**Gas injector and exhaust vent head for a belt furnace**

**Who and why**
- Makers of belt furnaces that grow silicon dioxide on wafers at atmospheric pressure need a drop-in head. It lays the process gases on the moving wafer and draws off spent gas and powder.
- 120 a year, spares included.

**Use**
- 200 mm wafers at up to 550 °C. Belt heat into the gas-carrying part: 600 W.
- TEOS vapour in nitrogen and ozone in oxygen, each 2 to 10 slm. They form powder where they meet, so they must meet only over the wafer.
- TEOS stays above 60 °C inside the head.
- Gas flow even within ±5% across the wafer.
- Gas leaves 5 to 10 mm above the wafer; nothing comes within 2.5 mm of it.
- Falling powder ruins wafers. Surfaces that face them come off for cleaning without tools, within 10 minutes, with the head on a bench.

**Fits the furnace**
- Well 320 x 136 mm; its flat, cooled seat is 380 x 195 mm and lies 209.5 mm above the wafer. Four M6 studs at 247 x 169 mm.
- Two KF50 exhaust pipes (ISO 2861), 145 mm apart, 238.5 mm above the seat, meeting the head 124.5 mm from its centre on the service side. Draw: 100 slm in all, at most 3 mbar under the room.
- Vapour, ozone and three nitrogen lines end in female quarter-inch face seals, two water lines in male ones, all on flexible loops at the service side.
- Water at 65 °C, 2 l/min, up to 6 bar, leaving at most 6 K warmer. Power: 24 V, 30 W.

**Limits**
- 310 mm above the seat, 250 mm wide, 290 mm from centre to the service side.
- 18 kg, for two people to lift.

**Cost and maker**
- Works cost under €9,000; tooling under €10,000 in all.
- A process-equipment builder with machining, sheet, tube and clean-welding shops. Suppliers cast, forge, mould, stamp, print, erode, grind, braze and finish.

---

## Two gases that must not meet early

Vapour and ozone make powder wherever they touch, so nitrogen has to part them until they are over the wafer. I use five thin sheets of gas: vapour in the middle, nitrogen 2 mm to each side, ozone at 4 mm. The slots are 0.8 mm wide, which leaves 1.2 mm of metal between neighbours.

That wall decides the construction. A bolted stack of plates would need a seal along every partition, and 1.2 mm has no room for one. The injector is therefore a single 316L block, 240 x 48 x 46 mm, with a nose 13 mm wide and 7 mm deep that carries the slots down to 7.5 mm above the wafer. Five 9.5 mm bores are gun drilled through it and the slots are wire eroded; no end mill 0.8 mm wide reaches 39 mm deep, and four of the slots have a kink that no saw can follow. Both processes ask for features that run right through, so a cap brazed to each end closes them.

## Even flow across 200 mm

A plain bore feeding its slot is the cheap answer. At 10 slm the gas enters a 9.5 mm bore at 2.4 m/s, a velocity pressure of about 3 Pa. The vapour slot itself drops only about 11 Pa, so flow could differ by some 30% from end to end.

Each bore therefore holds a metering tube with 50 holes of 0.4 mm, facing away from the slot. Their area is 6.3 mm², so 10 slm leaves at 27 m/s and drops roughly 10 mbar. The velocity pressure inside the 4.55 mm tube bore is 0.7 mbar, a fifteenth of that, which gives a difference of about 3%. The row is 230 mm long and overlaps the wafer by 15 mm at each end.

The tubes are ground to 6.3 mm and slide in 6.35 mm bores in the caps. All five are brazed into one small flange, so two screws free them for cleaning. The five O-rings under that flange are the injector's only inner seals.

## Warm vapour, and no water joints near the wafers

The water takes up 600 W with a rise of 600 / (0.033 kg/s x 4180) = 4.3 K. Drilled water ways in the block would need plugs just above hot wafers. Instead, an unbroken 6.35 mm tube is brazed into a groove along each side, and every water joint lies above the cover.

The cover is an 8 mm plate with gas channels milled in its underside. It closes the block, which hangs under it, and rests on the base plate, where four M4 screws pull it down on an O-ring squeezed 23%. The vapour line, outside the cooled block, is wound with bought 24 V, 20 W heating tape held at 80 °C.

## Ducts that draw from the wafer

Spent gas leaves on both sides of the nose, through 7 mm slots in the shield, and rises in two ducts behind the long walls. At 50 slm a side that is about 0.5 m/s, cold, through each 240 mm slot. A hood over each duct narrows to a 50.8 x 2.4 mm elbow and a turned KF50 flange. The foot of each duct wall is folded up into a gutter that roofs the intake slot, so powder falling down the duct lands there or on the duct's floor beside it.

Cast walls would save welding. But 4 mm of steel instead of 1.2 mm round a 310 x 127 x 199 mm shroud adds 3.9 kg and takes the head to 19.3 kg, over the limit, and the patterns would eat the tooling money. Press tools for 120 sets a year lose for the same reason. So shroud, ducts, hoods and shield are laser cut, folded on a press brake and TIG welded, mostly in 0.8 to 1.5 mm 316L. Bends have an inside radius of one thickness. The support flange and the base plate are laser blanks with milled details. Both seats are skimmed after welding, and a 0.5 mm rebate keeps the cutter off the walls.

## A shield that stays clean, then snaps off

The underside is a tray with four shallow plenums. Nitrogen seeps down through sintered mesh and keeps powder off. The mesh lies loose and each plenum is welded to the tray at one end only, so hot parts can grow.

Screws from below would face the wafers, gather oxide and need a tool. Toggle latches outside have no room: the well leaves 4.5 mm beside the shroud. Instead, slits turn the shroud's own long walls into four tongues, each 107.6 mm wide and 123 mm long. Catches in the tray push them in 2 mm and snap into their eyes. A tongue of 1.2 mm sheet takes 3EId/L³ = 11 N for that at the catch, 119.5 mm below its root, with a stress of about 50 MPa, well under the 200 MPa or so at which 316L yields. Because the slits would leak, a liner closes each duct behind them, 3.8 mm from the wall, so the tongues can still move.

Eight corner tubes feed the plenums. FKM hose with a 4 mm bore, stretched over 4.76 mm tube, couples them to two welded manifolds and pulls off by hand. Moulded silicone bushings close the ledges round the tubes; their simple compression mould is the one mould made for this head.

## Lines and bought parts

Gas, water and purge lines are CNC-bent 316L tube, all turned to the service side. A sheet bridge on two legs steadies the gas lines 185 mm above the cover, holds the water lines at its legs and serves as the injector's handle. A forked strap and a guide for the furnace's temperature probe also stand on the cover.

Face seals, O-rings, screws, dowels, mesh, heating tape, plug, nut stops and thread caps are bought.

## Order of assembly

1. Weld liners to duct walls, then add base, shroud and flange; skim the seats. Weld on hoods, elbows and outlets.
2. Dowel and braze the caps to the block and grind the tops as one. Braze on cooling tubes and cover. Weld on the lines, wind the tape, slide in the metering set and test for leaks.
3. Lower the injector between the outlets, where the 64 mm cover has a 70 mm gap, and screw it down.
4. Push the shield up until it snaps. Fit bushings, hoses, manifolds, caps and the seat O-ring.

## Check against the brief

**Fit: met.** The widest part to enter the well is the tray, 313.4 x 130.4 mm in 320 x 136 mm. The flange is 370 x 183 mm, with oblong holes on the stud pattern. The outlets and all seven face seals match the furnace.

**Room: met.** The head stands 276 mm above the seat (limit 310), is 220 mm wide (250) and reaches 258 mm to the service side (290).

**Mass: met**, at 15.4 kg of 18 kg.

**Height of the gas outlet: met**, at 7.5 mm, between 5 and 10 mm.

**Distance to the wafer: met cold**, at 3.5 mm against 2.5 mm. The hot shield may bow by an estimated 0.6 mm, so this is to be tested hot.

**Evenness within ±5%: to be tested.** The sum gives about 3%, before what slips past the tube ends.

**Keeping the gases apart, and keeping powder off: to be tested.**

**Vapour above 60 °C: to be tested.** The last 24 mm, at the fitting, carries no tape; if it runs colder than that, it needs a heated jacket.

**Water: rise met**, at 4.3 K of 6 K. Stress in the tube wall at 6 bar is only 1.5 MPa; the joints are to be tested.

**Power: met**, at 20 W of 30 W.

**Exhaust within 3 mbar: to be tested**, also with powder in the ducts.

**Cleaning without tools: missed in part.** The shield comes off by hand, but the injector's 13 mm nose also faces the wafers and needs a hex key to come out. The gutters above the intake slots are washed in place. Before release, the injector must be made to come free by hand, with a test that its O-ring is still squeezed enough, and the gutters to come out, with a test that no powder falls past them. Thumb screws can't simply replace the injector's four: these stand 147 mm down the pipe bay and 5.8 mm from its end walls, where fingers can't turn a head. A fastening that is reached from above the shroud, between the lines, has to be worked out. Each gutter is one sheet with its duct wall, so it needs a joint that is undone by hand and lets no powder through. The model still has the screwed-down injector and the fixed gutters. The 10 minutes are to be tested.

**Works cost and tooling: not costed.** Folded sheet, bent tube and bought fittings serve both, but they must be priced against €9,000 and €10,000 before release.

Some weak spots stay open. The outer ends of the lines stand free: the vapour line yields at about 205 MPa x 18.5 mm³ / 242 mm = 16 N at its tip and the thinner purge feeds at less than half of that, so every fitting needs two spanners. These don't carry the furnace's flexible loops: the lines also need a support close to their fittings, sized for the pull of the loops, which isn't in the model yet. Some furnace nitrogen leaks into the exhaust above the plenums, an estimated tenth of the draw; the exhaust test must show that the rest still takes off the spent gas, or the 1 mm gap there has to be closed. The rubber depends on the cooled injector and the cool top, and its temperature is to be measured.

design.py (build123d, millimetres) builds the pieces and their assembly, and ends with product, the parts list, where each made piece names the folder of its shop programs. Its other words: bodies: what moves as one, the first standing still; joins: how the copies of a body hold; joints: a tree, each at 0 in the pose drawn; flexible: thin and springy; stops: copies that meet at the end of a range; cables: drawn only; order: each copy with the way it comes from, and how far; show: about six seconds of the product at work; slack: loose by nature, but captive; along: threaded on before the wire is fixed; hosted: borne by the machine named in part_of; part_of: the larger machine; in_place: wound, tied or threaded where it sits; yearly: how many are made in a year; spec: the ratings, loads, sizes and flows of such a product. Part 1 of 2:

FILE: design.py
"""Injector and vent assembly for a belt APCVD furnace. The belt runs along y."""
from math import atan2, cos, radians, sin, tan

from build123d import *


# Vent: shroud, ducts and support flange
SHEET, SHROUD_T = 1.5, 1.2  # sheet is folded to an inside radius of one thickness
SHROUD_L, SHROUD_W = 310, 127
SHROUD_FOOT, SHROUD_TOP = 13, 212
TONGUE_FOOT = 3  # the middle tongues reach down into the shield frame and spring over its catches
SLIT_PITCH, SLIT_TOP, SLIT_W = 108, 126, 0.4
INSIDE_X, INSIDE_Y = SHROUD_L / 2 - SHROUD_T, SHROUD_W / 2 - SHROUD_T
BAY_Y = 35.5  # half the pipe bay between the two ducts
DUCT_L, LINER_Y, LINER_FOOT = 240, 58.5, 9  # a closed duct behind the slit wall, with room for the tongues to spring in
WALL_FOOT, GUTTER_Y, GUTTER_RISE = 38, 49, 50  # the gutter roofs the intake slot
THROAT_L, THROAT_Y, THROAT_R = 172, 43.5, 3  # opening under the hood
FLANGE_L, FLANGE_W, FLANGE_T, FLANGE_R, FLANGE_Z = 370, 183, 5, 3, 206
OBLONG_L, OBLONG_W, OBLONG_X, OBLONG_Y = 16, 7, 123.5, 84.5
RELIEF_W, RELIEF_H = 3, 0.5  # both seats are skimmed after welding; a rebate keeps the cutter off the walls
WELD_GAP = 0.4  # across a socket that takes a bent or welded piece

# O-rings: length, width and corner radius of the centre line, cord, groove width, groove depth
SEAT_SEAL = (336, 150, 13, 3.5, 4.8, 2.6)  # under the flange
INJECTOR_SEAL = (284, 56, 11, 3, 4, 2.3)  # under the injector's cover
NUBS, NUB_R, NUB_PINCH = 4, 3, 0.3  # on each long side of a groove

# Hoods and exhaust elbows
HOOD_FOOT_X, HOOD_TOP_X, HOOD_H, HOOD_LEAN = 90, 27, 87.5, 24.5  # inside sizes; the front leans outward
HOOD_Y = BAY_Y + 2 * SHEET
HOOD_Z = SHROUD_TOP + HOOD_H + SHEET
ELBOW_D, ELBOW_R, ELBOW_Y, OUTLET_Z, OUTLET_X = 50.8, 76.2, 72.5, 444.5, 124.5
ELBOW_WALL = 2.4
ELBOW_BORE = ELBOW_D - 2 * ELBOW_WALL
KF_D, KF_RIM, KF_TAPER, KF_RECESS, KF_RECESS_H = 75, 3, 15, 52.2, 2.5  # KF50, ISO 2861
KF_HUB, KF_SOCKET = 57, 1.5
KF_L = KF_RIM + (KF_D - KF_HUB) / 2 * tan(radians(KF_TAPER))
ELBOW = [(0, 0, HOOD_Z), (0, 0, OUTLET_Z), (OUTLET_X - KF_L + KF_SOCKET, 0, OUTLET_Z)]
BRACKET_W, BRACKET_TOP, BRACKET_FOOT, BRACKET_LIP = 23, 345, 293, 14

# Injector: one block between two brazed caps, under a cover with gas channels
BLOCK_L, BLOCK_W, BLOCK_H, BLOCK_Z = 240, 48, 46, 11
NOSE_W, NOSE_H = 13, 7  # the nose brings the slots within 7.5 of a wafer that passes 3.5 under the frame
BORE_D, SLOT_W = 9.5, 0.8
PAIR_Y, VAPOUR_H, SEPARATOR_H, OZONE_H = 9.5, 36.5, 26, 11
SEPARATOR_OUT, OZONE_OUT = 2, 4  # where the slots leave the underside
BORES = [(0, VAPOUR_H, 0), *[(s * PAIR_Y, h, s * out) for h, out in ((SEPARATOR_H, SEPARATOR_OUT), (OZONE_H, OZONE_OUT)) for s in (-1, 1)]]
BORE_AT = [bore[:2] for bore in BORES]
CAP_W, FEED_T, RETURN_T, GAS_D, CROSS_D = 36, 13, 18, 4, 3.5
DRILL_POINT = tan(radians(20)) / 2  # drills of 140 degrees
SLIP_D, SOCKET_H = 6.45, 3.5  # takes a quarter-inch tube
FEED_ROW, CHAMBER_D, CHAMBER_H = 7.5, 9, 8  # the feed cap's risers open into chambers round the tubes
RETURN_ROW, RETURN_SOCKET = 12, 7.5
FEED_RISERS, RETURN_RISERS = BORE_AT[:3], BORE_AT[3:]  # vapour and separator at one end, ozone at the other
TUBE_RING, TUBE_CORD, RING_SEAT_D, RING_SEAT_H = 9.5, 1.5, 12.5, 1.15
TUBE_FLANGE_T, TUBE_FLANGE_H, FLANGE_SCREWS = 5, 44.5, [(0, 7), (0, 22)]
METER_HOLES, METER_PITCH, METER_HOLE, METER_PLAY = 50, 4.7, 0.4, 1
METER_D = 6.3  # ground from quarter-inch tube to slide in reamed bores; under 1% of the gas slips past each end
METER_FROM, METER_TO = -BLOCK_L / 2 - FEED_T - SOCKET_H, BLOCK_L / 2 + RETURN_SOCKET - METER_PLAY
DOWEL_D, DOWEL_L, DOWEL_HOLE = 3, 8, 5.5
CAP_DOWELS, COVER_DOWELS = [(-14.5, 39), (14.5, 39)], [(-80, -18), (80, 18)]
WELL_D, WELL_H = 3.3, 30  # the probe reads the block beside the ozone bore
COVER_L, COVER_W, COVER_R, COVER_T, CHANNEL_H = 304, 64, 10, 8, 3
COVER_Z = BLOCK_Z + BLOCK_H
COVER_TOP = COVER_Z + COVER_T
BASE_T, BASE_PLAY, BASE_R, PAD_R = 12, 1, 8, 13
SCREW_D, SCREW_L, SCREW_HEAD, SCREW_KEY = 4, 14, 7, 3  # ISO 4762
SUNK_L, SUNK_HEAD, SUNK_KEY = 10, 8.96, 2.5  # ISO 10642
SCREW_CLEAR, TAP_D, TAP_H, TAP_DRILL_H = 4.5, 3.3, 7.5, 10
SCREWS = [(x, y) for x in (-148, 148) for y in (-13, 23)]  # plumb under gaps between the lines; block and duct walls keep the seal shut between them

# Supply lines, quarter-inch tube: each is a list of corners, from the injector to the tip of its fitting
LINE_D, LINE_WALL, LINE_R, PORT_D = 6.35, 0.9, 12, 4.5
LINE_Z = COVER_TOP - SOCKET_H
FEED_RISER_X, RETURN_RISER_X = -BLOCK_L / 2 - FEED_ROW, BLOCK_L / 2 + RETURN_ROW
VAPOUR_PORT, OZONE_PORT, SEPARATOR_PORT, PROBE_PORT = (-20, 10), (52, -5), (15, -14), (-22, -18.5)
PORTS = [VAPOUR_PORT, OZONE_PORT, SEPARATOR_PORT]
SPLIT = (0, 2)  # the separator's branches are equally long from here
CHANNELS = [[VAPOUR_PORT, (-30, 0), (FEED_RISER_X, 0)],
            [SEPARATOR_PORT, SPLIT, (-6, -PAIR_Y), (FEED_RISER_X, -PAIR_Y)], [SPLIT, (-14, 18), (-26, 18), (-40, PAIR_Y), (FEED_RISER_X, PAIR_Y)],
            [OZONE_PORT, (60, 0), (RETURN_RISER_X, 0)], [(RETURN_RISER_X, -PAIR_Y), (RETURN_RISER_X, PAIR_Y)]]
# The water stays in unbroken tubes, brazed into the block's sides; all its joints lie above the cover
COOL_X, COOL_Y, COOL_H, STUB_Z, CROSSOVER_Z = 110, 20.8, 6, 85, 112
COOLER = [(-COOL_X, 0, STUB_Z - BLOCK_Z), (-COOL_X, 0, COOL_H), (COOL_X, 0, COOL_H), (COOL_X, 0, STUB_Z - BLOCK_Z)]
CROSSOVER = [(COOL_X, -COOL_Y, STUB_Z), (COOL_X, -COOL_Y, CROSSOVER_Z), (COOL_X, COOL_Y, CROSSOVER_Z), (COOL_X, COOL_Y, STUB_Z)]
VAPOUR = [(*VAPOUR_PORT, LINE_Z), (*VAPOUR_PORT, 281), (66, VAPOUR_PORT[1], 281), (222, 14, 253)]
OZONE = [(*OZONE_PORT, LINE_Z), (*OZONE_PORT, 278), (256, OZONE_PORT[1], 240)]
SEPARATOR = [(*SEPARATOR_PORT, LINE_Z), (*SEPARATOR_PORT, 274), (224, -25, 256)]
WATER_RISE_X, WATER_RUN_Y, WATER_DROP_X, WATER_END_Y, WATER_END_Z, WATER_TIP_X = -142, 29, 188, 72, 214, 230
WATER = {s: [(-COOL_X, s * COOL_Y, STUB_Z), (-COOL_X, s * COOL_Y, 105), (WATER_RISE_X, s * WATER_RUN_Y, 150),  # jog
             (WATER_RISE_X, s * WATER_RUN_Y, 238), (WATER_DROP_X, s * WATER_RUN_Y, 247),
             (WATER_DROP_X, s * WATER_END_Y, WATER_END_Z), (WATER_TIP_X, s * WATER_END_Y, WATER_END_Z)] for s in (-1, 1)}
WRAP_D, WRAP_BORE, WRAP_TIP, WRAP_TAPER = 15.5, 6.3, 9.5, 28
WRAP_FOOT = COVER_TOP + 4
STAY_FROM, STAY_TO, STAY_TOP, STAY_EAR, STAY_PLAY = -15, 30, 250, 24, 0.25  # between the hoods
STAY_Y = WATER_RUN_Y - LINE_D / 2
PLUG, PLUG_AT, LEAD_D, LEAD_TOP = (24, 11, 11), (-115, VAPOUR_PORT[1] - 5, COVER_TOP), 4, 170  # the heater's lead is stowed in the bay

# Face seal fittings, 1/4 inch, thread 9/16-18
FS_THREAD, FS_PITCH, FS_BORE, FS_BEAD, FS_BEAD_H = 14.29, 1.411, 4.6, 7.85, 0.4
MALE_L, MALE_NOSE, MALE_NOSE_L, MALE_HEX_AT, MALE_HEX_L, MALE_AF, MALE_SOCKET = 43, 12.2, 4.8, 15.7, 7.5, 15.9, 3
GLAND_L, GLAND_BEAD, GLAND_BEAD_H, GLAND_HEAD, GLAND_HEAD_L, GLAND_NECK, GLAND_NECK_L = 28, 8, 0.7, 12.2, 5, 8.35, 9
NUT_AF, NUT_L, NUT_MOUTH, NUT_BORE, NUT_BACK = 19.05, 20.6, 12.4, 8.75, 19.5  # drawn back from the gland by NUT_BACK
NUT_COLLAR, NUT_CHAMFER = 3, 0.9
CAP_D, CAP_L, CAP_WALL, CAP_RIBS, CAP_RIB = 16.5, 14.5, 1, 8, (0.6, 1.4)
CLIP_D, CLIP_T, CLIP_MOUTH, CLIP_EAR = 11, 0.7, 5.2, 3
LEAK_HOLE, LEAK_AT, HUG = 1.6, 0.5, 0.3  # caps and clips are HUG smaller than what they grip

# Shield: frame, four plenums and their corner tubes
FRAME_T, FRAME_H, CORNER_GAP = 1.2, 11, 0.2
SHIELD_PLAY = 0.5  # beside the tongues and the nose
SHIELD_LIFT = 1  # overhead, for the catches to snap; the nitrogen that leaks in here sweeps the pockets beside the injector
FRAME_X, FRAME_Y = SHROUD_L / 2 + SHIELD_PLAY, SHROUD_W / 2 + SHIELD_PLAY  # inside of the lips
CATCH_L, CATCH_H, CATCH_T, CATCH_EDGE, CATCH_RAMP, CATCH_TOP = 20, 4, 2.5, 0.2, 30, 10.5
EYE_L = 28  # a tongue's eye has room for the beads at its catch's ends, and lets the hot shield grow
PILOT_X, PILOT_Y = INSIDE_X - 0.8, INSIDE_Y - 0.4  # the pilots leave the hot shield room to grow
PILOT_KNEE, PILOT_LEG, PILOT_LEAN, PILOT_TAPER = 22, 15, 25, 6
WINDOW_L, WINDOW_W, WINDOW_R = DUCT_L, 114, 2
THIN, PLENUM_L, SCREEN_RIM = 0.8, 306, 2.5
INNER_PLENUM, OUTER_PLENUM = (NOSE_W / 2 + SHIELD_PLAY, 39), (46, LINER_Y)  # from y, to y; between them lies the intake slot
MESH_L, MESH_T, SLIDE_PLAY = 303, 0.6, 0.2  # the mesh drops 2 to 7 mbar at 25 slm, twenty times the differences in its plenum
SCREEN_Z = FRAME_T + THIN
PLENUM_H = 7
DUCT_FOOT = SCREEN_Z + PLENUM_H + SHIELD_LIFT
PURGE_D, PURGE_WALL, PURGE_R, PURGE_HOLE, TEE_HOLE, TEE_GAP = 4.76, 0.7, 10, 4.8, 3.3, 1.2
CORNER_X, INNER_Y, OUTER_Y = 133.5, 45, 55
INNER_JOINT, OUTER_JOINT, JOINT_GAP = 274.5, 267, 26  # each tube end stands 12 deep in its sleeve
JOG, JOG_Z, TUBE_FOOT, BLEED_Z = 16, 38, 3, 5.5  # the tubes keep the mesh down, and blow across the plenum
INNER_TUBE = [(0, -JOG, TUBE_FOOT), (0, -JOG, JOG_Z - JOG), (0, 0, JOG_Z), (0, 0, INNER_JOINT - JOINT_GAP / 2)]
BUSH_TOP, BUSH_NECK, BUSH_H = 27, 22, 7
BUSH_HOLE, BUSH_SHANK, BUSH_GRIP, BUSH_LEAD = 20, 6, 0.5, 2  # a soft stopper
BUSH_BORE, BUSH_LAND, BUSH_FUNNEL = 4.6, 2, 7.5
BUSH_Y = (INNER_Y + OUTER_Y) / 2
SLEEVE_D, SLEEVE_L = 9, 50
SLEEVE_BORE = 4  # stretched on, wetted with alcohol: its grip seals the joint and carries the manifold

# Purge manifolds: feed, long tube and two bows
INNER_Z, OUTER_Z = 310, 316.5
INNER_BOW, OUTER_BOW = [[(0, -y, joint + JOINT_GAP / 2), (0, -y, z), (0, y, z), (0, y, joint + JOINT_GAP / 2)]
                        for y, z, joint in ((INNER_Y, INNER_Z, INNER_JOINT), (OUTER_Y, OUTER_Z, OUTER_JOINT))]
FEED_Y, FEED_RISE, FEED_X, FEED_END_Y, FEED_TIP_X, FEED_DROP_X, FEED_LOW_Z = 20, 3, 75, 97, 227, 170, 273
INNER_FEED, OUTER_FEED = [[(0, 0, z), *[(x, y, z + FEED_RISE) for x, y in ((0, FEED_Y), (FEED_X, FEED_Y), (FEED_X, FEED_END_Y), (end, FEED_END_Y))]]
                          for z, end in ((INNER_Z, FEED_DROP_X), (OUTER_Z, FEED_TIP_X))]
INNER_FEED += [(FEED_DROP_X, FEED_END_Y, FEED_LOW_Z), (FEED_TIP_X, FEED_END_Y, FEED_LOW_Z)]
FEED_WAY = Vector(0, FEED_Y, FEED_RISE).normalized()

# Forked strap, and the guide tube for the furnace's temperature probe
STRAP_X, STRAP_Y, STRAP_W, STRAP_TOP, STRAP_TOE = -63.5, -17, 16, 279, 15
FORK_W, FORK_GAP, FORK_FOOT, FORK_KNEE, FORK_CROTCH, CURL_R = 24, 12, 268, 281.5, 26, 4.5
FORK_LEGS = [(FORK_KNEE - FORK_FOOT, 90), (41, 37), (9.2, 92), (9.2, -18), (13, 37), (11, 72)]  # length, slope
GUIDE_Y, GUIDE_Z, GUIDE_END_Z, GUIDE_R, GUIDE_BARE = -10, 298, 291, 14, 4
GUIDE = [(*PROBE_PORT, LINE_Z), (*PROBE_PORT, 110),  # jog
         *[(x, GUIDE_Y, z) for x, z in ((PROBE_PORT[0], 160), (PROBE_PORT[0], GUIDE_Z), (68, GUIDE_Z), (83, GUIDE_END_Z), (91, GUIDE_END_Z))]]
GUIDE_SLEEVE_FOOT, GUIDE_SLEEVE_BORE = 200, 4.6
TAB_L, TAB_W, TAB_TOE, TAB_OVER, TAB_HOLE, TAB_HOLE_Y, TAB_TILT = 33, 7, 14, 8, 2.5, -20, 10

UP = (Align.CENTER, Align.CENTER, Align.MIN)
DOWN = (Align.CENTER, Align.CENTER, Align.MAX)


def end_of(corners, back=0):
    """The plane across the last leg of a line, so far short of its end, with z looking back along it."""
    way = (Vector(corners[-2]) - Vector(corners[-1])).normalized()
    return Plane(Vector(corners[-1]) + way * back, x_dir=Vector(0, 1, 0).cross(way).cross(way), z_dir=way)


def short(corners, back):
    """The line with its last leg cut back, to make room for a fitting."""
    return [*corners[:-1], tuple(end_of(corners, back).origin)]


def bent_tube(corners, d, wall, radius):
    with BuildPart() as tube:
        with BuildLine() as path:
            FilletPolyline(corners, radius=radius)
        with BuildSketch(Plane(corners[0], z_dir=Vector(corners[1]) - Vector(corners[0]))):
            Circle(d / 2)
            Circle(d / 2 - wall, mode=Mode.SUBTRACT)
        sweep(path=path.line)
    return tube.part


def folded(plane, corners, width, t, radius=None):
    """A strip along a mid-line in the plane, centred on it."""
    with BuildPart() as strip:
        with BuildLine(plane) as path:
            FilletPolyline(corners, radius=radius or 1.5 * t)
        start, second = (plane.from_local_coords(c) for c in corners[:2])
        with BuildSketch(Plane(start, x_dir=plane.z_dir, z_dir=second - start)):
            Rectangle(width, t)
        sweep(path=path.line)
    return strip.part


def ring_groove(seal):
    """It faces down: nubs on the outer wall pinch the cord and keep it in."""
    length, width, radius, cord, groove, _ = seal
    with BuildSketch() as band:
        RectangleRounded(length + groove, width + groove, radius + groove / 2)
        RectangleRounded(length - groove, width - groove, radius - groove / 2, mode=Mode.SUBTRACT)
        with GridLocations(length / (NUBS + 1), width - groove + 2 * (cord - NUB_PINCH + NUB_R), NUBS, 2):
            Circle(NUB_R, mode=Mode.SUBTRACT)
    return band.sketch


def make_o_ring(seal):
    """Stretched on the inner wall of its groove."""
    length, width, radius, cord, groove, _ = seal
    inward = groove - cord + 0.2
    path = RectangleRounded(length - inward, width - inward, radius - inward / 2).wire()
    with BuildPart() as ring:
        with BuildSketch(Plane(path @ 0, z_dir=path % 0)):
            Circle(cord / 2)
        sweep(path=path)
    return ring.part


def make_shroud_half():
    """One long wall and one end wall. To free the shield, a thumb presses the two middle tongues in."""
    x, y = INSIDE_X + SHROUD_T / 2, INSIDE_Y + SHROUD_T / 2
    with BuildPart() as half:
        add(folded(Plane.XY.offset((SHROUD_FOOT + SHROUD_TOP) / 2), [(SHROUD_L / 2, -y), (-x, -y), (-x, INSIDE_Y)], SHROUD_TOP - SHROUD_FOOT, SHROUD_T))
        with BuildSketch(Plane.XZ.offset(INSIDE_Y)):
            with Locations((0, TONGUE_FOOT)):
                Rectangle(2 * SLIT_PITCH, SHROUD_FOOT - TONGUE_FOOT, align=UP[1:])
        extrude(amount=SHROUD_T)
        with BuildSketch(Plane.XZ.offset(INSIDE_Y)):
            with GridLocations(SLIT_PITCH, 0, 3, 1):
                SlotOverall(2 * SLIT_TOP, SLIT_W, rotation=90)
            with Locations((0, CATCH_TOP - CATCH_H)):
                with GridLocations(SLIT_PITCH, 0, 2, 1):
                    RectangleRounded(EYE_L, CATCH_H + SHIELD_PLAY, SHROUD_T / 2, align=UP[1:])
        extrude(amount=SHROUD_T, mode=Mode.SUBTRACT)
    return half.part


def make_duct_wall(hole=BUSH_HOLE):
    """Parts a duct from the pipe bay. Its ledge carries the hood; its foot is folded up into a gutter that keeps falling powder off the wafer."""
    y, z = BAY_Y + SHEET / 2, SHROUD_TOP - SHEET / 2
    vee = DUCT_FOOT + 2 * SHEET - 1.5 * SHEET / tan(radians(90 - GUTTER_RISE) / 2)
    with BuildPart() as wall:
        add(folded(Plane.YZ, [(y, WALL_FOOT), (y, z), (INSIDE_Y, z)], 2 * INSIDE_X, SHEET))
        fillet(wall.edges().filter_by(Axis.Z).group_by(Axis.Y)[-1].sort_by(Axis.X)[-1], SHROUD_T)
        add(folded(Plane.YZ, [(y, WALL_FOOT), (y, vee), (GUTTER_Y, vee + (GUTTER_Y - y) * tan(radians(GUTTER_RISE)))], DUCT_L - WELD_GAP, SHEET))
        with BuildSketch(Plane.XY.offset(SHROUD_TOP)):
            with Locations((0, THROAT_Y)):
                RectangleRounded(THROAT_L, LINER_Y - SHROUD_T - THROAT_Y, THROAT_R, align=UP[1:])
            with Locations((-CORNER_X, BUSH_Y), (CORNER_X, BUSH_Y)):
                Circle(hole / 2)
        extrude(amount=-SHEET, mode=Mode.SUBTRACT)
    return wall.part


def make_duct_liner():
    """The duct's outer wall and both its ends. Its foot lies over the outer plenum, and its ears stop the ends of the intake slot."""
    t, wall = SHROUD_T, BAY_Y + SHEET
    x, y, low, top = (DUCT_L + t) / 2, LINER_Y - t / 2, DUCT_FOOT + 2 * t, SHROUD_TOP - SHEET
    a, b = INNER_PLENUM[1] + SHIELD_LIFT, OUTER_PLENUM[0] - SHIELD_LIFT
    with BuildPart() as liner:
        add(folded(Plane.XY.offset((low + top) / 2), [(-x, wall), (-x, y), (x, y), (x, wall)], top - low, t))
        fillet(liner.edges().filter_by(Axis.X).group_by(Axis.Y)[0].group_by(Axis.Z)[-1], SHEET)
        add(folded(Plane.YZ, [(y, low + t), (y, DUCT_FOOT + t / 2), (LINER_Y - LINER_FOOT, DUCT_FOOT + t / 2)], DUCT_L - 2 * t, t))
        for start in (DUCT_L / 2, -DUCT_L / 2 - t):
            with BuildSketch(Plane.YZ.offset(start)):
                with Locations((wall, DUCT_FOOT)):
                    Rectangle(LINER_Y - 2 * t - wall, 2 * t, align=Align.MIN)
                with Locations((a, TONGUE_FOOT)):
                    Rectangle(b - a, DUCT_FOOT - TONGUE_FOOT, align=Align.MIN)
            extrude(amount=t)
    return liner.part


def make_support_flange(machined=True):
    with BuildPart() as flange:
        with BuildSketch():
            RectangleRounded(FLANGE_L, FLANGE_W, FLANGE_R)
            with GridLocations(2 * OBLONG_X, 2 * OBLONG_Y, 2, 2):
                SlotOverall(OBLONG_L, OBLONG_W, mode=Mode.SUBTRACT)
        extrude(amount=FLANGE_T)
        with BuildSketch() as opening:
            Rectangle(SHROUD_L + WELD_GAP, SHROUD_W + WELD_GAP)
            fillet(opening.vertices().filter_by(lambda v: v.X * v.Y > 0), 2 * SHROUD_T)
        extrude(amount=FLANGE_T, mode=Mode.SUBTRACT)
        if machined:
            extrude(ring_groove(SEAT_SEAL), SEAT_SEAL[-1], mode=Mode.SUBTRACT)
            with BuildSketch():
                RectangleRounded(SHROUD_L + 2 * RELIEF_W, SHROUD_W + 2 * RELIEF_W, 2 * RELIEF_W)
            extrude(amount=RELIEF_H, mode=Mode.SUBTRACT)
    return flange.part


def make_base_plate(machined=True):
    """The floor of the pipe bay; its plain raised seat takes the injector's O-ring and sets the nose's height."""
    with BuildPart() as base:
        with BuildSketch() as outline:
            Rectangle(2 * INSIDE_X, 2 * BAY_Y)
            RectangleRounded(BLOCK_L + 2 * (RETURN_T + BASE_PLAY), BLOCK_W + 2 * BASE_PLAY, BASE_R, mode=Mode.SUBTRACT)
        extrude(amount=-BASE_T)
        if machined:
            with BuildSketch():
                add(outline.sketch)
                RectangleRounded(COVER_L, COVER_W, PAD_R, mode=Mode.SUBTRACT)
            extrude(amount=-RELIEF_H, mode=Mode.SUBTRACT)
            with Locations(*SCREWS):
                Hole(SCREW_D / 2, TAP_H)
                Hole(TAP_D / 2, TAP_DRILL_H)
    return base.part


def hood_outline(lean=0):
    """The saddle's outside, as it meets a plate that leans by so much."""
    slope = atan2(HOOD_H, HOOD_FOOT_X - HOOD_TOP_X)
    foot, top, high = HOOD_FOOT_X + SHEET / sin(slope), HOOD_TOP_X + SHEET * tan(slope / 2), (HOOD_H + SHEET) / cos(radians(lean))
    with BuildSketch() as outline:
        Polygon((-foot, 0), (foot, 0), (top, high), (-top, high), align=None)
        fillet(outline.vertices().group_by(Axis.Y)[-1], 2 * SHEET)
    return outline.sketch


def make_hood_plate(lean=0):
    with BuildPart() as plate:
        extrude(hood_outline(lean), SHEET)
    return plate.part


def make_hood_saddle():
    """The hood's top and both slopes."""
    slope = atan2(HOOD_H, HOOD_FOOT_X - HOOD_TOP_X)
    foot = (HOOD_FOOT_X + SHEET / 2 * sin(slope), SHEET / 2 * cos(slope))
    top = (HOOD_TOP_X + SHEET / 2 * tan(slope / 2), HOOD_H + SHEET / 2)
    near, far = HOOD_Y + SHEET, SHROUD_W / 2 + HOOD_H * tan(radians(HOOD_LEAN))
    with BuildPart() as saddle:
        add(folded(Plane.XZ.offset(-(near + far) / 2), [(-foot[0], foot[1]), (-top[0], top[1]), top, foot], far - near, SHEET))
        for side in (-1, 1):
            run = Vector(side * (HOOD_TOP_X - HOOD_FOOT_X), 0, HOOD_H)
            with BuildSketch(Plane((side * HOOD_FOOT_X, 0, 0), x_dir=run, z_dir=run.cross(Vector(0, 1, 0)))):
                Polygon((0, SHROUD_W / 2), (run.length, far), (0, far), align=None)
            extrude(amount=SHEET, both=True, mode=Mode.SUBTRACT)
        with Locations((0, ELBOW_Y, HOOD_H + SHEET)):
            Hole(ELBOW_BORE / 2, SHEET)
    return saddle.part


def make_elbow():
    return bent_tube(ELBOW, ELBOW_D, ELBOW_WALL, ELBOW_R)


def make_clamp_flange():
    """KF50 socket weld flange; the seal face lies on z = 0."""
    socket = (ELBOW_D + WELD_GAP) / 2
    with BuildPart() as flange:
        with BuildSketch(Plane.XZ):
            Polygon((KF_RECESS / 2, 0), (KF_D / 2, 0), (KF_D / 2, KF_RIM), (KF_HUB / 2, KF_L), (socket, KF_L),
                    (socket, KF_L - KF_SOCKET), (ELBOW_BORE / 2, KF_L - KF_SOCKET), (ELBOW_BORE / 2, KF_RECESS_H), (KF_RECESS / 2, KF_RECESS_H), align=None)
        revolve(axis=Axis.Z)
    return flange.part


def make_elbow_bracket():
    """Stays the elbow against the hood's back."""
    y, z = HOOD_Y - SHEET / 2, BRACKET_TOP - SHEET / 2
    with BuildPart() as bracket:
        add(folded(Plane.YZ, [(y, BRACKET_FOOT), (y, z), (y + BRACKET_LIP, z)], BRACKET_W, SHEET))
        with Locations((0, ELBOW_Y, BRACKET_TOP)):
            Hole(ELBOW_D / 2, SHEET)
    return bracket.part


def slot_line(y, h, out):
    """A slot leaves its bore at 45 degrees and then falls straight to the underside."""
    return [(y, h), (out, h - abs(y - out)), (out, -NOSE_H)] if y else [(0, h), (0, -NOSE_H)]


def nosed_section(width):
    with BuildSketch() as section:
        Rectangle(width, BLOCK_H, align=UP[1:])
        Rectangle(NOSE_W, NOSE_H, align=DOWN[1:])
    return section.sketch


def make_injector_block():
    """Five gas bores, each with a slot to the underside, and a groove for a cooling tube in each side."""
    with BuildPart() as block:
        with BuildSketch(Plane.YZ):
            add(nosed_section(BLOCK_W))
            for y, h, out in BORES:
                with Locations((y, h)):
                    Circle(BORE_D / 2, mode=Mode.SUBTRACT)
                corners = slot_line(y, h, out)
                for a, b in zip(corners, corners[1:]):
                    SlotArc(Edge.make_line(a, b), SLOT_W, mode=Mode.SUBTRACT)
        extrude(amount=BLOCK_L / 2, both=True)
        for side in (-1, 1):
            with BuildLine() as path:
                FilletPolyline([(x, side * COOL_Y, z) for x, _, z in COOLER], radius=LINE_R)
            with BuildSketch(Plane.XY.offset(COOLER[0][2])):
                SlotArc(Edge.make_line((-COOL_X, side * COOL_Y), (-COOL_X, side * (COOL_Y + SLIP_D))), SLIP_D)
            sweep(path=path.line, mode=Mode.SUBTRACT)
            with Locations(*[Plane((side * BLOCK_L / 2, y, h), z_dir=(side, 0, 0)) for y, h in CAP_DOWELS]):
                Hole(DOWEL_D / 2, DOWEL_HOLE)
        with Locations((0, 0, BLOCK_H)):
            with Locations(*COVER_DOWELS):
                Hole(DOWEL_D / 2, DOWEL_HOLE)
            with Locations(PROBE_PORT):
                Hole(WELL_D / 2, WELL_H)
    return block.part


def end_cap(thick, row, risers):
    """Its face x = 0 is dowelled and brazed to the block, and closes the slots down to their lips; risers come down from the cover."""
    with BuildPart() as cap:
        with BuildSketch(Plane.YZ):
            add(nosed_section(CAP_W))
            with Locations(*CAP_DOWELS):
                Circle(DOWEL_D / 2, mode=Mode.SUBTRACT)
        extrude(amount=thick)
        for y, h in risers:
            with Locations((row, y, h - GAS_D / 2)):
                Cylinder(GAS_D / 2, BLOCK_H, align=UP, mode=Mode.SUBTRACT)
                Cone(0, GAS_D / 2, DRILL_POINT * GAS_D, align=DOWN, mode=Mode.SUBTRACT)
    return cap.part


def make_feed_cap():
    """The metering tubes slide out through it."""
    with BuildPart() as cap:
        add(end_cap(FEED_T, FEED_ROW, FEED_RISERS))
        with Locations(Plane.YZ.offset(FEED_T)):
            with Locations(*BORE_AT):
                CounterBoreHole(LINE_D / 2, RING_SEAT_D / 2, RING_SEAT_H)
                Hole(CHAMBER_D / 2, CHAMBER_H)
                with Locations((0, 0, -CHAMBER_H)):
                    Cone(0, CHAMBER_D / 2, DRILL_POINT * CHAMBER_D, align=DOWN, mode=Mode.SUBTRACT)
            with Locations(*FLANGE_SCREWS):
                Hole(SCREW_D / 2, TAP_H)
                Hole(TAP_D / 2, TAP_DRILL_H)
    return cap.part


def make_return_cap():
    """Funnels lead the metering tubes into its sockets; the ozone enters its pair by their open ends."""
    with BuildPart() as cap:
        add(end_cap(RETURN_T, RETURN_ROW, RETURN_RISERS))
        with Locations(Plane((0, 0, 0), (0, -1, 0), (-1, 0, 0))):
            with Locations(*BORE_AT):
                CounterSinkHole(LINE_D / 2, BORE_D / 2, RETURN_SOCKET, 90)
            with Locations(*RETURN_RISERS):
                Hole(CROSS_D / 2, RETURN_ROW)
    return cap.part


def make_tube_flange():
    """The five metering tubes are brazed into it with their holes set; two screws free the whole set for cleaning or change."""
    with BuildPart() as flange:
        Box(CAP_W, TUBE_FLANGE_H, TUBE_FLANGE_T, align=(Align.CENTER, Align.MIN, Align.MIN))
        with BuildSketch():
            with Locations(*BORE_AT):
                Circle(LINE_D / 2)
        extrude(amount=SOCKET_H, mode=Mode.SUBTRACT)
        with Locations(*[(y, h, TUBE_FLANGE_T) for y, h in FLANGE_SCREWS]):
            CounterSinkHole(SCREW_CLEAR / 2, SUNK_HEAD / 2, counter_sink_angle=90)
    return flange.part


def make_metering_tube():
    """Its row of holes faces away from the slot and evens the flow; a cross hole lets in the gas from the feed cap."""
    with BuildPart() as tube:
        with BuildSketch(Plane.YZ.offset(METER_FROM)):
            Circle(METER_D / 2)
            Circle(LINE_D / 2 - LINE_WALL, mode=Mode.SUBTRACT)
        extrude(amount=METER_TO - METER_FROM)
        with GridLocations(METER_PITCH, 0, METER_HOLES, 1):
            Cylinder(METER_HOLE / 2, LINE_D, align=UP, mode=Mode.SUBTRACT)
        with Locations((FEED_RISER_X, 0, 0)):
            Cylinder(TEE_HOLE / 2, 2 * LINE_D, mode=Mode.SUBTRACT)
    return tube.part


def make_injector_cover(machined=True):
    """Carries the injector and its lines; channels in the ground underside lead each gas to its end cap."""
    with BuildPart() as cover:
        with BuildSketch():
            RectangleRounded(COVER_L, COVER_W, COVER_R)
        extrude(amount=COVER_T)
        if machined:
            with BuildSketch():
                for corners in CHANNELS:
                    for a, b in zip(corners, corners[1:]):
                        SlotArc(Edge.make_line(a, b), GAS_D)
            extrude(amount=CHANNEL_H, mode=Mode.SUBTRACT)
            extrude(ring_groove(INJECTOR_SEAL), INJECTOR_SEAL[-1], mode=Mode.SUBTRACT)
            with Locations(Plane.XY.offset(COVER_T)):
                with Locations(*PORTS):
                    CounterBoreHole(PORT_D / 2, SLIP_D / 2, SOCKET_H)
                with Locations(PROBE_PORT):
                    CounterBoreHole(WELL_D / 2, PURGE_HOLE / 2, SOCKET_H)
                with GridLocations(2 * COOL_X, 2 * COOL_Y, 2, 2):
                    Hole(SLIP_D / 2)
                with Locations(*COVER_DOWELS):
                    Hole(DOWEL_D / 2)
                with Locations(*SCREWS):
                    Hole(SCREW_CLEAR / 2)
    return cover.part


def make_cooling_tube():
    return bent_tube(COOLER, LINE_D, LINE_WALL, LINE_R)


def make_crossover():
    return bent_tube(CROSSOVER, LINE_D, LINE_WALL, LINE_R)


def make_stay_leg():
    """Stands on the cover; a water line is tacked to it."""
    with BuildPart() as leg:
        Box(STAY_TO - STAY_FROM, STAY_TOP - SHEET - COVER_TOP, SHEET, align=Align.MIN)
    return leg.part


def make_line_stay():
    """A bridge on two legs: the gas lines pass through it, and the injector is lifted by it."""
    with BuildPart() as stay:
        with BuildSketch():
            with Locations((STAY_FROM, 0)):
                Rectangle(STAY_TO - STAY_FROM, 2 * STAY_Y, align=(Align.MIN, Align.CENTER))
            for port in (VAPOUR_PORT, OZONE_PORT):
                SlotArc(Edge.make_line(port, (SEPARATOR_PORT[0], port[1])), STAY_EAR)
            for port, d in zip(PORTS, (WRAP_D, LINE_D, LINE_D)):
                with Locations(port):
                    Circle((d + STAY_PLAY) / 2, mode=Mode.SUBTRACT)
        extrude(amount=SHEET)
    return stay.part


def make_supply_line(corners, fitting=MALE_L):
    return bent_tube(short(corners, fitting), LINE_D, LINE_WALL, LINE_R)


def make_vapour_wrap():
    """Heating tape under silicone: the furnace holds it at 80 C, which takes 11 W, so that no vapour condenses."""
    stop = MALE_HEX_AT + MALE_HEX_L + 1
    with BuildPart() as wrap:
        add(bent_tube(short([(*VAPOUR_PORT, WRAP_FOOT), *VAPOUR[1:]], stop + WRAP_TAPER), WRAP_D, (WRAP_D - WRAP_BORE) / 2, LINE_R))
        with Locations(end_of(VAPOUR, stop)):
            Cone(WRAP_TIP / 2, WRAP_D / 2, WRAP_TAPER, align=UP)
            Cylinder(WRAP_BORE / 2, WRAP_TAPER, align=UP, mode=Mode.SUBTRACT)
    return wrap.part


def make_heater_plug():
    """Four poles: both ends of the heating wire, and the thermocouple pair."""
    length, width, height = PLUG
    with BuildPart() as plug:
        Box(length, width, height, align=UP)
        with BuildSketch(Plane.YZ.offset(-length / 2)):
            with Locations((0, height / 2)):
                with GridLocations(width / 2.5, height / 2.5, 2, 2):
                    Circle(width / 8)
        extrude(amount=length / 3, mode=Mode.SUBTRACT)
    return plug.part


def bead(d, high):
    return [(FS_BORE / 2, high), (d / 2 - 0.6, high), (d / 2, 0), (d / 2 + 0.6, high)]


def make_male_fitting(socket=False):
    """Face seal 1/4 male; the bead lies on z = 0."""
    with BuildPart() as male:
        with BuildSketch(Plane.XZ):
            Polygon(*bead(FS_BEAD, FS_BEAD_H), (MALE_NOSE / 2, FS_BEAD_H), (MALE_NOSE / 2, MALE_NOSE_L), (FS_THREAD / 2, MALE_NOSE_L), (FS_THREAD / 2, MALE_HEX_AT),
                    (LINE_D / 2, MALE_HEX_AT), (LINE_D / 2, MALE_L), (FS_BORE / 2, MALE_L), align=None)
        revolve(axis=Axis.Z)
        with BuildSketch(Plane.XY.offset(MALE_HEX_AT)):
            RegularPolygon(MALE_AF / 2, 6, major_radius=False)
            Circle(FS_BORE / 2, mode=Mode.SUBTRACT)
        extrude(amount=MALE_HEX_L)
        if socket:
            with Locations((0, 0, MALE_L)):
                Hole(PURGE_HOLE / 2, MALE_SOCKET)
    return male.part


def make_gland():
    """Face seal 1/4 female: the weld gland; the bead lies on z = 0."""
    with BuildPart() as gland:
        with BuildSketch(Plane.XZ):
            Polygon(*bead(GLAND_BEAD, GLAND_BEAD_H), (GLAND_HEAD / 2, GLAND_BEAD_H), (GLAND_HEAD / 2, GLAND_HEAD_L), (GLAND_NECK / 2, GLAND_HEAD_L),
                    (GLAND_NECK / 2, GLAND_NECK_L), (LINE_D / 2, GLAND_NECK_L + 1), (LINE_D / 2, GLAND_L), (FS_BORE / 2, GLAND_L), align=None)
        revolve(axis=Axis.Z)
    return gland.part


def make_nut():
    with BuildPart() as nut:
        with BuildSketch(Plane.XY.offset(-NUT_MOUTH)):
            RegularPolygon(NUT_AF / 2, 6, major_radius=False)
            Circle(NUT_BORE / 2, mode=Mode.SUBTRACT)
        extrude(amount=NUT_L)
        with BuildSketch(Plane.XZ):  # the turned collar and chamfers
            r, back = NUT_AF / 2 - 0.1, NUT_L - NUT_MOUTH
            Polygon((0, -NUT_MOUTH), (r, -NUT_MOUTH), (r + 2 * NUT_CHAMFER, NUT_CHAMFER - NUT_MOUTH), (r + 2 * NUT_CHAMFER, back - NUT_COLLAR - NUT_CHAMFER),
                    (r, back - NUT_COLLAR), (r, back - NUT_CHAMFER), (r - NUT_CHAMFER, back), (0, back), align=None)
        revolve(axis=Axis.Z, mode=Mode.INTERSECT)
        with Locations((0, 0, GLAND_HEAD_L)):
            Cylinder(FS_THREAD / 2, NUT_L, align=DOWN, mode=Mode.SUBTRACT)
        with Locations((0, 0, LEAK_AT)):
            Cylinder(LEAK_HOLE / 2, NUT_AF, rotation=(90, 0, 0), mode=Mode.SUBTRACT)
    return nut.part


def make_red_cap():
    with BuildPart() as cap:
        with BuildSketch(Plane.XY.offset(-CAP_WALL)):
            Circle(CAP_D / 2)
        extrude(amount=CAP_L)
        fillet(cap.edges().sort_by(Axis.Z)[0], CAP_WALL)
        with BuildSketch(Plane.XY.offset(CAP_WALL)):
            with PolarLocations(CAP_D / 2, CAP_RIBS):
                Rectangle(*CAP_RIB)
        extrude(amount=CAP_L - 2 * CAP_WALL)
        Cylinder((FS_THREAD - HUG) / 2, CAP_L, align=UP, mode=Mode.SUBTRACT)
    return cap.part


def make_nut_stop():
    """A spring ring that keeps the loose nut from sliding up the line."""
    with BuildPart() as clip:
        with BuildSketch():
            Circle(CLIP_D / 2)
            with GridLocations(CLIP_D, 0, 2, 1):
                Circle(CLIP_EAR / 2)
            Circle((LINE_D - HUG) / 2, mode=Mode.SUBTRACT)
            Rectangle(CLIP_MOUTH, CLIP_D, align=UP[1:], mode=Mode.SUBTRACT)
        extrude(amount=CLIP_T)
    return clip.part


def make_screw():
    with BuildPart() as screw:
        Cylinder(SCREW_HEAD / 2, SCREW_D, align=UP)
        Cylinder(SCREW_D / 2, SCREW_L, align=DOWN)
        with BuildSketch(Plane.XY.offset(SCREW_D)):
            RegularPolygon(SCREW_KEY / 2, 6, major_radius=False)
        extrude(amount=-SCREW_D / 2, mode=Mode.SUBTRACT)
    return screw.part


def make_flange_screw():
    with BuildPart() as screw:
        Cone(0, SUNK_HEAD / 2, SUNK_HEAD / 2, align=DOWN)
        Cylinder(SCREW_D / 2, SUNK_L, align=DOWN)
        with BuildSketch():
            RegularPolygon(SUNK_KEY / 2, 6, major_radius=False)
        extrude(amount=-SCREW_D / 2, mode=Mode.SUBTRACT)
    return screw.part


def make_dowel():
    with BuildPart() as dowel:
        Cylinder(DOWEL_D / 2, DOWEL_L, align=UP)
        chamfer(dowel.edges().filter_by(GeomType.CIRCLE), DOWEL_D / 10)
    return dowel.part


def make_tube_ring():
    with BuildPart() as ring:
        Torus((TUBE_RING + TUBE_CORD) / 2, TUBE_CORD / 2)
    return ring.part


def make_shield_frame():
    """A shallow tray whose long lips go up round the shroud's tongues."""
    x, y, z = FRAME_X + FRAME_T / 2, FRAME_Y + FRAME_T / 2, FRAME_T / 2
    with BuildPart() as frame:
        add(folded(Plane.YZ, [(-y, FRAME_H), (-y, z), (y, z), (y, FRAME_H)], 2 * (FRAME_X - FRAME_T), FRAME_T))
        add(folded(Plane.XZ, [(-x, FRAME_H), (-x, z), (x, z), (x, FRAME_H)], 2 * (FRAME_Y - FRAME_T), FRAME_T))
        for plane, at, length in ((Plane.XZ, FRAME_Y, 2 * (FRAME_X + FRAME_T)), (Plane.YZ, FRAME_X, 2 * (FRAME_Y - CORNER_GAP))):
            for start in (at, -at - FRAME_T):  # ears close the corners
                with BuildSketch(plane.offset(start)):
                    with Locations((0, FRAME_H)):
                        Rectangle(length, FRAME_H - 2 * FRAME_T, align=DOWN[1:])
                extrude(amount=FRAME_T)
        with BuildSketch():
            RectangleRounded(WINDOW_L, WINDOW_W, WINDOW_R)
        extrude(amount=FRAME_T, mode=Mode.SUBTRACT)
    return frame.part


def make_catch(ramped=True):
    """Its ramp pushes a tongue aside as the shield goes up; its square foot keeps the shield from falling."""
    with BuildPart() as catch:
        Box(CATCH_L, CATCH_H, CATCH_T, align=(Align.CENTER, Align.MIN, Align.MIN))
        if ramped:
            split(bisect_by=Plane.XY.offset(CATCH_EDGE).rotated((CATCH_RAMP, 0, 0)), keep=Keep.BOTTOM)
    return catch.part


def make_shield_pilot():
    """Its leaning, tapered top centres the shield in the shroud before the lips arrive; the plenums' ends slide in its notches."""
    x, lean = PILOT_X - FRAME_T / 2, Vector(-sin(radians(PILOT_LEAN)), 0, cos(radians(PILOT_LEAN)))
    tip = Vector(x, 0, PILOT_KNEE) + lean * PILOT_LEG
    with BuildPart() as pilot:
        add(folded(Plane.XZ, [(x, FRAME_T), (x, PILOT_KNEE), (tip.X, tip.Z)], 2 * PILOT_Y, FRAME_T))
        with BuildSketch(Plane(tip, x_dir=(0, 1, 0), z_dir=Vector(0, 1, 0).cross(lean))):
            Polygon((PILOT_Y - PILOT_TAPER, 0), (PILOT_Y, FRAME_T - PILOT_LEG), (PILOT_Y, 0), align=None)
            mirror(about=Plane.YZ)
        extrude(amount=FRAME_T, both=True, mode=Mode.SUBTRACT)
        with BuildSketch(Plane.YZ.offset(x)):
            for a, b in (INNER_PLENUM, OUTER_PLENUM):
                with GridLocations(a + b, 0, 2, 1):
                    RectangleRounded(b - a + 2 * SLIDE_PLAY, 2 * (SCREEN_Z + PLENUM_H + SLIDE_PLAY), THIN)
        extrude(amount=FRAME_T, both=True, mode=Mode.SUBTRACT)
    return pilot.part


def make_plenum(span, tube_y=None):
    """An upturned channel with a corner tube at each end."""
    a, b, z = span[0] + THIN / 2, span[1] - THIN / 2, PLENUM_H - THIN / 2
    with BuildPart() as plenum:
        add(folded(Plane.YZ, [(a, 0), (a, z), (b, z), (b, 0)], PLENUM_L, THIN))
        fillet(plenum.edges().filter_by(Axis.Y).group_by(Axis.Z)[0], THIN)
        if tube_y:
            with Locations((-CORNER_X, tube_y, PLENUM_H), (CORNER_X, tube_y, PLENUM_H)):
                Hole(PURGE_HOLE / 2, 2 * THIN)
    return plenum.part


def make_screen(span):
    """The plenum's floor and both its ends; the mesh lies on the rim of its window."""
    a, b = span
    x = (PLENUM_L + THIN) / 2
    with BuildPart() as screen:
        add(folded(Plane.XZ.offset(-(a + b) / 2), [(-x, PLENUM_H), (-x, -THIN / 2), (x, -THIN / 2), (x, PLENUM_H)], b - a, THIN))
        with BuildSketch():
            with Locations((0, (a + b) / 2)):
                RectangleRounded(WINDOW_L, b - a - 2 * SCREEN_RIM, WINDOW_R)
        extrude(amount=-THIN, mode=Mode.SUBTRACT)
    return screen.part


def make_mesh(span):
    """Porous all over. The purge presses it on its rim, where it is free to grow without bowing the plenum."""
    a, b = span
    with BuildPart() as mesh:
        with Locations((0, (a + b) / 2)):
            Box(MESH_L, b - a - 2 * (THIN + SLIDE_PLAY), MESH_T, align=UP)
    return mesh.part


def with_bleed(tube, y=0):
    with BuildPart() as bled:
        add(tube)
        with Locations((0, y, BLEED_Z)):
            Cylinder(TEE_HOLE / 2, 2 * PURGE_D, rotation=(90, 0, 0), mode=Mode.SUBTRACT)
    return bled.part


def make_inner_tube():
    return with_bleed(bent_tube(INNER_TUBE, PURGE_D, PURGE_WALL, PURGE_R), -JOG)


def straight_tube(d, bore, start, end):
    with BuildPart() as tube:
        with BuildSketch(Plane.XY.offset(start)):
            Circle(d / 2)
            Circle(bore / 2, mode=Mode.SUBTRACT)
        extrude(amount=end - start)
    return tube.part


def make_outer_tube():
    return with_bleed(straight_tube(PURGE_D, PURGE_D - 2 * PURGE_WALL, TUBE_FOOT, OUTER_JOINT - JOINT_GAP / 2))


def make_sleeve():
    return straight_tube(SLEEVE_D, SLEEVE_BORE, -SLEEVE_L / 2, SLEEVE_L / 2)


def make_bushing():
    """Stops the ledge round two corner tubes, outside the duct; funnels lead them into its lips, where they slide."""
    shank = (BUSH_HOLE + BUSH_GRIP) / 2
    with BuildPart() as bushing:
        with BuildSketch(Plane.XZ):
            Polygon((0, -BUSH_SHANK), (shank - BUSH_GRIP, -BUSH_SHANK), (shank, BUSH_LEAD - BUSH_SHANK), (shank, 0),
                    (BUSH_NECK / 2, 0), (BUSH_TOP / 2, BUSH_H), (0, BUSH_H), align=None)
        revolve(axis=Axis.Z)
        with Locations((0, 0, -BUSH_SHANK)):
            with GridLocations(0, OUTER_Y - INNER_Y, 1, 2):
                Cone(BUSH_FUNNEL / 2, BUSH_BORE / 2, BUSH_SHANK + BUSH_H - BUSH_LAND, align=UP, mode=Mode.SUBTRACT)
                Cylinder(BUSH_BORE / 2, BUSH_SHANK + BUSH_H, align=UP, mode=Mode.SUBTRACT)
    return bushing.part


def make_bow(corners):
    with BuildPart() as bow:
        add(bent_tube(corners, PURGE_D, PURGE_WALL, PURGE_R))
        with Locations(Plane.YZ * Pos(0, corners[1][2])):
            Cylinder(TEE_HOLE / 2, PURGE_D, align=DOWN, mode=Mode.SUBTRACT)
    return bow.part


def make_long_tube():
    """Both ends are notched to sit on a bow; the feed enters in the middle."""
    with BuildPart() as tube:
        add(Rot(0, 90, 0) * straight_tube(PURGE_D, PURGE_D - 2 * PURGE_WALL, TEE_GAP - CORNER_X, CORNER_X - TEE_GAP))
        with GridLocations(2 * CORNER_X, 0, 2, 1):
            Cylinder(PURGE_HOLE / 2, 2 * PURGE_D, rotation=(90, 0, 0), mode=Mode.SUBTRACT)
        with Locations(Plane((0, 0, 0), z_dir=FEED_WAY)):
            Cylinder(TEE_HOLE / 2, PURGE_D, align=UP, mode=Mode.SUBTRACT)
    return tube.part


def feed_line(corners):
    """A purge feed runs from its notch on the long tube into the socket of its fitting."""
    return short([tuple(Vector(corners[0]) + FEED_WAY * TEE_GAP), *corners[1:]], MALE_L - MALE_SOCKET)


def make_purge_feed(corners):
    with BuildPart() as feed:
        add(bent_tube(feed_line(corners), PURGE_D, PURGE_WALL, PURGE_R))
        with Locations(corners[0]):
            Cylinder(PURGE_HOLE / 2, 2 * PURGE_D, rotation=(0, 90, 0), mode=Mode.SUBTRACT)
    return feed.part

def make_strap():
    z = COVER_TOP + SHEET / 2
    return folded(Plane.XZ, [(STRAP_TOE, z), (0, z), (0, STRAP_TOP)], STRAP_W, SHEET)


def make_strap_fork():
    """Two curled prongs."""
    corners = [(0, FORK_FOOT)]
    for length, slope in FORK_LEGS:
        x, z = corners[-1]
        corners.append((x + length * cos(radians(slope)), z + length * sin(radians(slope))))
    bend, reach = 1.5 * SHEET, sum(length for length, _ in FORK_LEGS)
    with BuildPart() as fork:
        add(folded(Plane.XZ, corners, FORK_W, SHEET, [bend, bend, CURL_R, bend, bend]))
        with BuildSketch(Plane((0, 0, FORK_KNEE)).rotated((0, -FORK_LEGS[1][1], 0))):
            with Locations((FORK_CROTCH + reach / 2, 0)):
                SlotOverall(reach, FORK_GAP)
        extrude(amount=reach, both=True, mode=Mode.SUBTRACT)
    return fork.part


def make_probe_guide():
    return bent_tube(GUIDE, PURGE_D, PURGE_WALL, GUIDE_R)


def make_guide_sleeve():
    return bent_tube(short([(PROBE_PORT[0], GUIDE_Y, GUIDE_SLEEVE_FOOT), *GUIDE[3:-1]], GUIDE_BARE), SLEEVE_D, (SLEEVE_D - GUIDE_SLEEVE_BORE) / 2, GUIDE_R)


def make_guide_tab():
    foot = TAB_OVER - TAB_L
    with BuildPart() as tab:
        with BuildSketch() as outline:
            Polygon((0, TAB_OVER), (-TAB_W, TAB_OVER), (-TAB_W, foot + TAB_W + 2), (-TAB_TOE, foot + TAB_W), (-TAB_TOE, foot), (0, foot), align=None)
            fillet(outline.vertices(), 1)
            with Locations((-TAB_W, TAB_HOLE_Y)):
                Circle(TAB_HOLE / 2, mode=Mode.SUBTRACT)
        extrude(amount=SHEET, dir=(0, 0, -1))
    return tab.part


SIDES = [Rot(0, 0, 180), Rot(0, 0, 0)]  # front, back
CORNERS = [Rot(0, 0, turn) * Pos(x, 0, 0) for turn in (180, 0) for x in (-CORNER_X, CORNER_X)]
BOW_ENDS = [Rot(0, 0, turn) * Pos(CORNER_X, 0, 0) for turn in (180, 0)]
GAS_TIPS = [end_of(line) for line in (VAPOUR, OZONE, SEPARATOR)]
PURGE_TIPS = [end_of(line) for line in (INNER_FEED, OUTER_FEED)]
WATER_TIPS = [end_of(WATER[s]) for s in (-1, 1)]
FEED_FACE = Plane((-BLOCK_L / 2 - FEED_T, 0, BLOCK_Z), (0, -1, 0), (-1, 0, 0))
DOWELS = [*[Pos((side * BLOCK_L - DOWEL_L) / 2, y, BLOCK_Z + h) * Rot(0, 90, 0) for side in (-1, 1) for y, h in CAP_DOWELS],
          *[Pos(x, y, COVER_Z - DOWEL_L / 2) for x, y in COVER_DOWELS]]
STOPS = [Plane((Vector(line[-3]) + Vector(line[-2])) / 2, x_dir=(1, 0, 0), z_dir=(Vector(line[-3]) - Vector(line[-2])) * -s) for s, line in WATER.items()]

if __name__ == "__main__":
    shroud, duct, saddle, bracket = make_shroud_half(), make_duct_wall(), make_hood_saddle(), make_elbow_bracket()
    hood_back, hood_front, elbow, clamp_flange = make_hood_plate(), make_hood_plate(HOOD_LEAN), make_elbow(), make_clamp_flange()
    inner_plenum, outer_plenum = make_plenum(INNER_PLENUM, INNER_Y - JOG), make_plenum(OUTER_PLENUM, OUTER_Y)
    inner_screen, outer_screen = make_screen(INNER_PLENUM), make_screen(OUTER_PLENUM)
    inner_tube, outer_tube, bushing, sleeve = make_inner_tube(), make_outer_tube(), make_bushing(), make_sleeve()
    inner_bow, outer_bow, long_tube, meter = make_bow(INNER_BOW), make_bow(OUTER_BOW), make_long_tube(), make_metering_tube()
    gas_fitting, purge_fitting, red_cap = make_male_fitting(), make_male_fitting(socket=True), make_red_cap()
    gland, nut, nut_stop, screw, catch = make_gland(), make_nut(), make_nut_stop(), make_screw(), make_catch()
    liner, pilot, inner_mesh, outer_mesh = make_duct_liner(), make_shield_pilot(), make_mesh(INNER_PLENUM), make_mesh(OUTER_PLENUM)
    cooler, dowel, stay_leg = make_cooling_tube(), make_dowel(), make_stay_leg()
    tube_ring, flange_screw = make_tube_ring(), make_flange_screw()
    assembly = Compound(children=[
        Pos(0, 0, COVER_Z) * make_base_plate(),  # Base plate-1
        *[side * duct for side in SIDES],  # Duct wall
        *[side * liner for side in SIDES],  # Duct liner
        *[side * shroud for side in SIDES[::-1]],  # Shroud half
        Pos(0, 0, FLANGE_Z) * make_support_flange(),  # Support flange-1
        Pos(0, 0, FLANGE_Z + SEAT_SEAL[-1] - SEAT_SEAL[3] / 2) * make_o_ring(SEAT_SEAL),  # Seat O-ring-1
        *[side * Pos(0, 0, SHROUD_TOP) * saddle for side in SIDES],  # Hood saddle
        *[side * Pos(0, HOOD_Y + SHEET, SHROUD_TOP) * Rot(90, 0, 0) * hood_back for side in SIDES],  # Hood back
        *[side * Pos(0, SHROUD_W / 2, SHROUD_TOP) * Rot(0, 0, 180) * Rot(90 + HOOD_LEAN, 0, 0) * hood_front for side in SIDES],  # Hood front
        *[Pos(0, y, 0) * elbow for y in (-ELBOW_Y, ELBOW_Y)],  # Elbow
        *[Pos(OUTLET_X, y, OUTLET_Z) * Rot(0, -90, 0) * clamp_flange for y in (-ELBOW_Y, ELBOW_Y)],  # Clamp flange
        *[side * bracket for side in SIDES],  # Elbow bracket
        Pos(0, 0, COVER_Z + INJECTOR_SEAL[-1] / 2) * make_o_ring(INJECTOR_SEAL),  # Injector O-ring-1
        Pos(0, 0, BLOCK_Z) * make_injector_block(),  # Injector block-1
        Pos(-BLOCK_L / 2, 0, BLOCK_Z) * Rot(0, 0, 180) * make_feed_cap(),  # Feed cap-1
        Pos(BLOCK_L / 2, 0, BLOCK_Z) * make_return_cap(),  # Return cap-1
        *[place * dowel for place in DOWELS],  # Dowel
        *[Pos(0, y, BLOCK_Z) * cooler for y in (-COOL_Y, COOL_Y)],  # Cooling tube
        Pos() * make_crossover(),  # Crossover-1
        FEED_FACE.location * make_tube_flange(),  # Tube flange-1
        *[FEED_FACE.location * Pos(y, h, -RING_SEAT_H / 2) * tube_ring for y, h in BORE_AT],  # Tube O-ring
        *[FEED_FACE.location * Pos(y, h, TUBE_FLANGE_T) * flange_screw for y, h in FLANGE_SCREWS],  # Flange screw
        *[Pos(0, y, BLOCK_Z + h) * Rot(-45 * y / PAIR_Y, 0, 0) * meter for y, h, _ in BORES],  # Metering tube
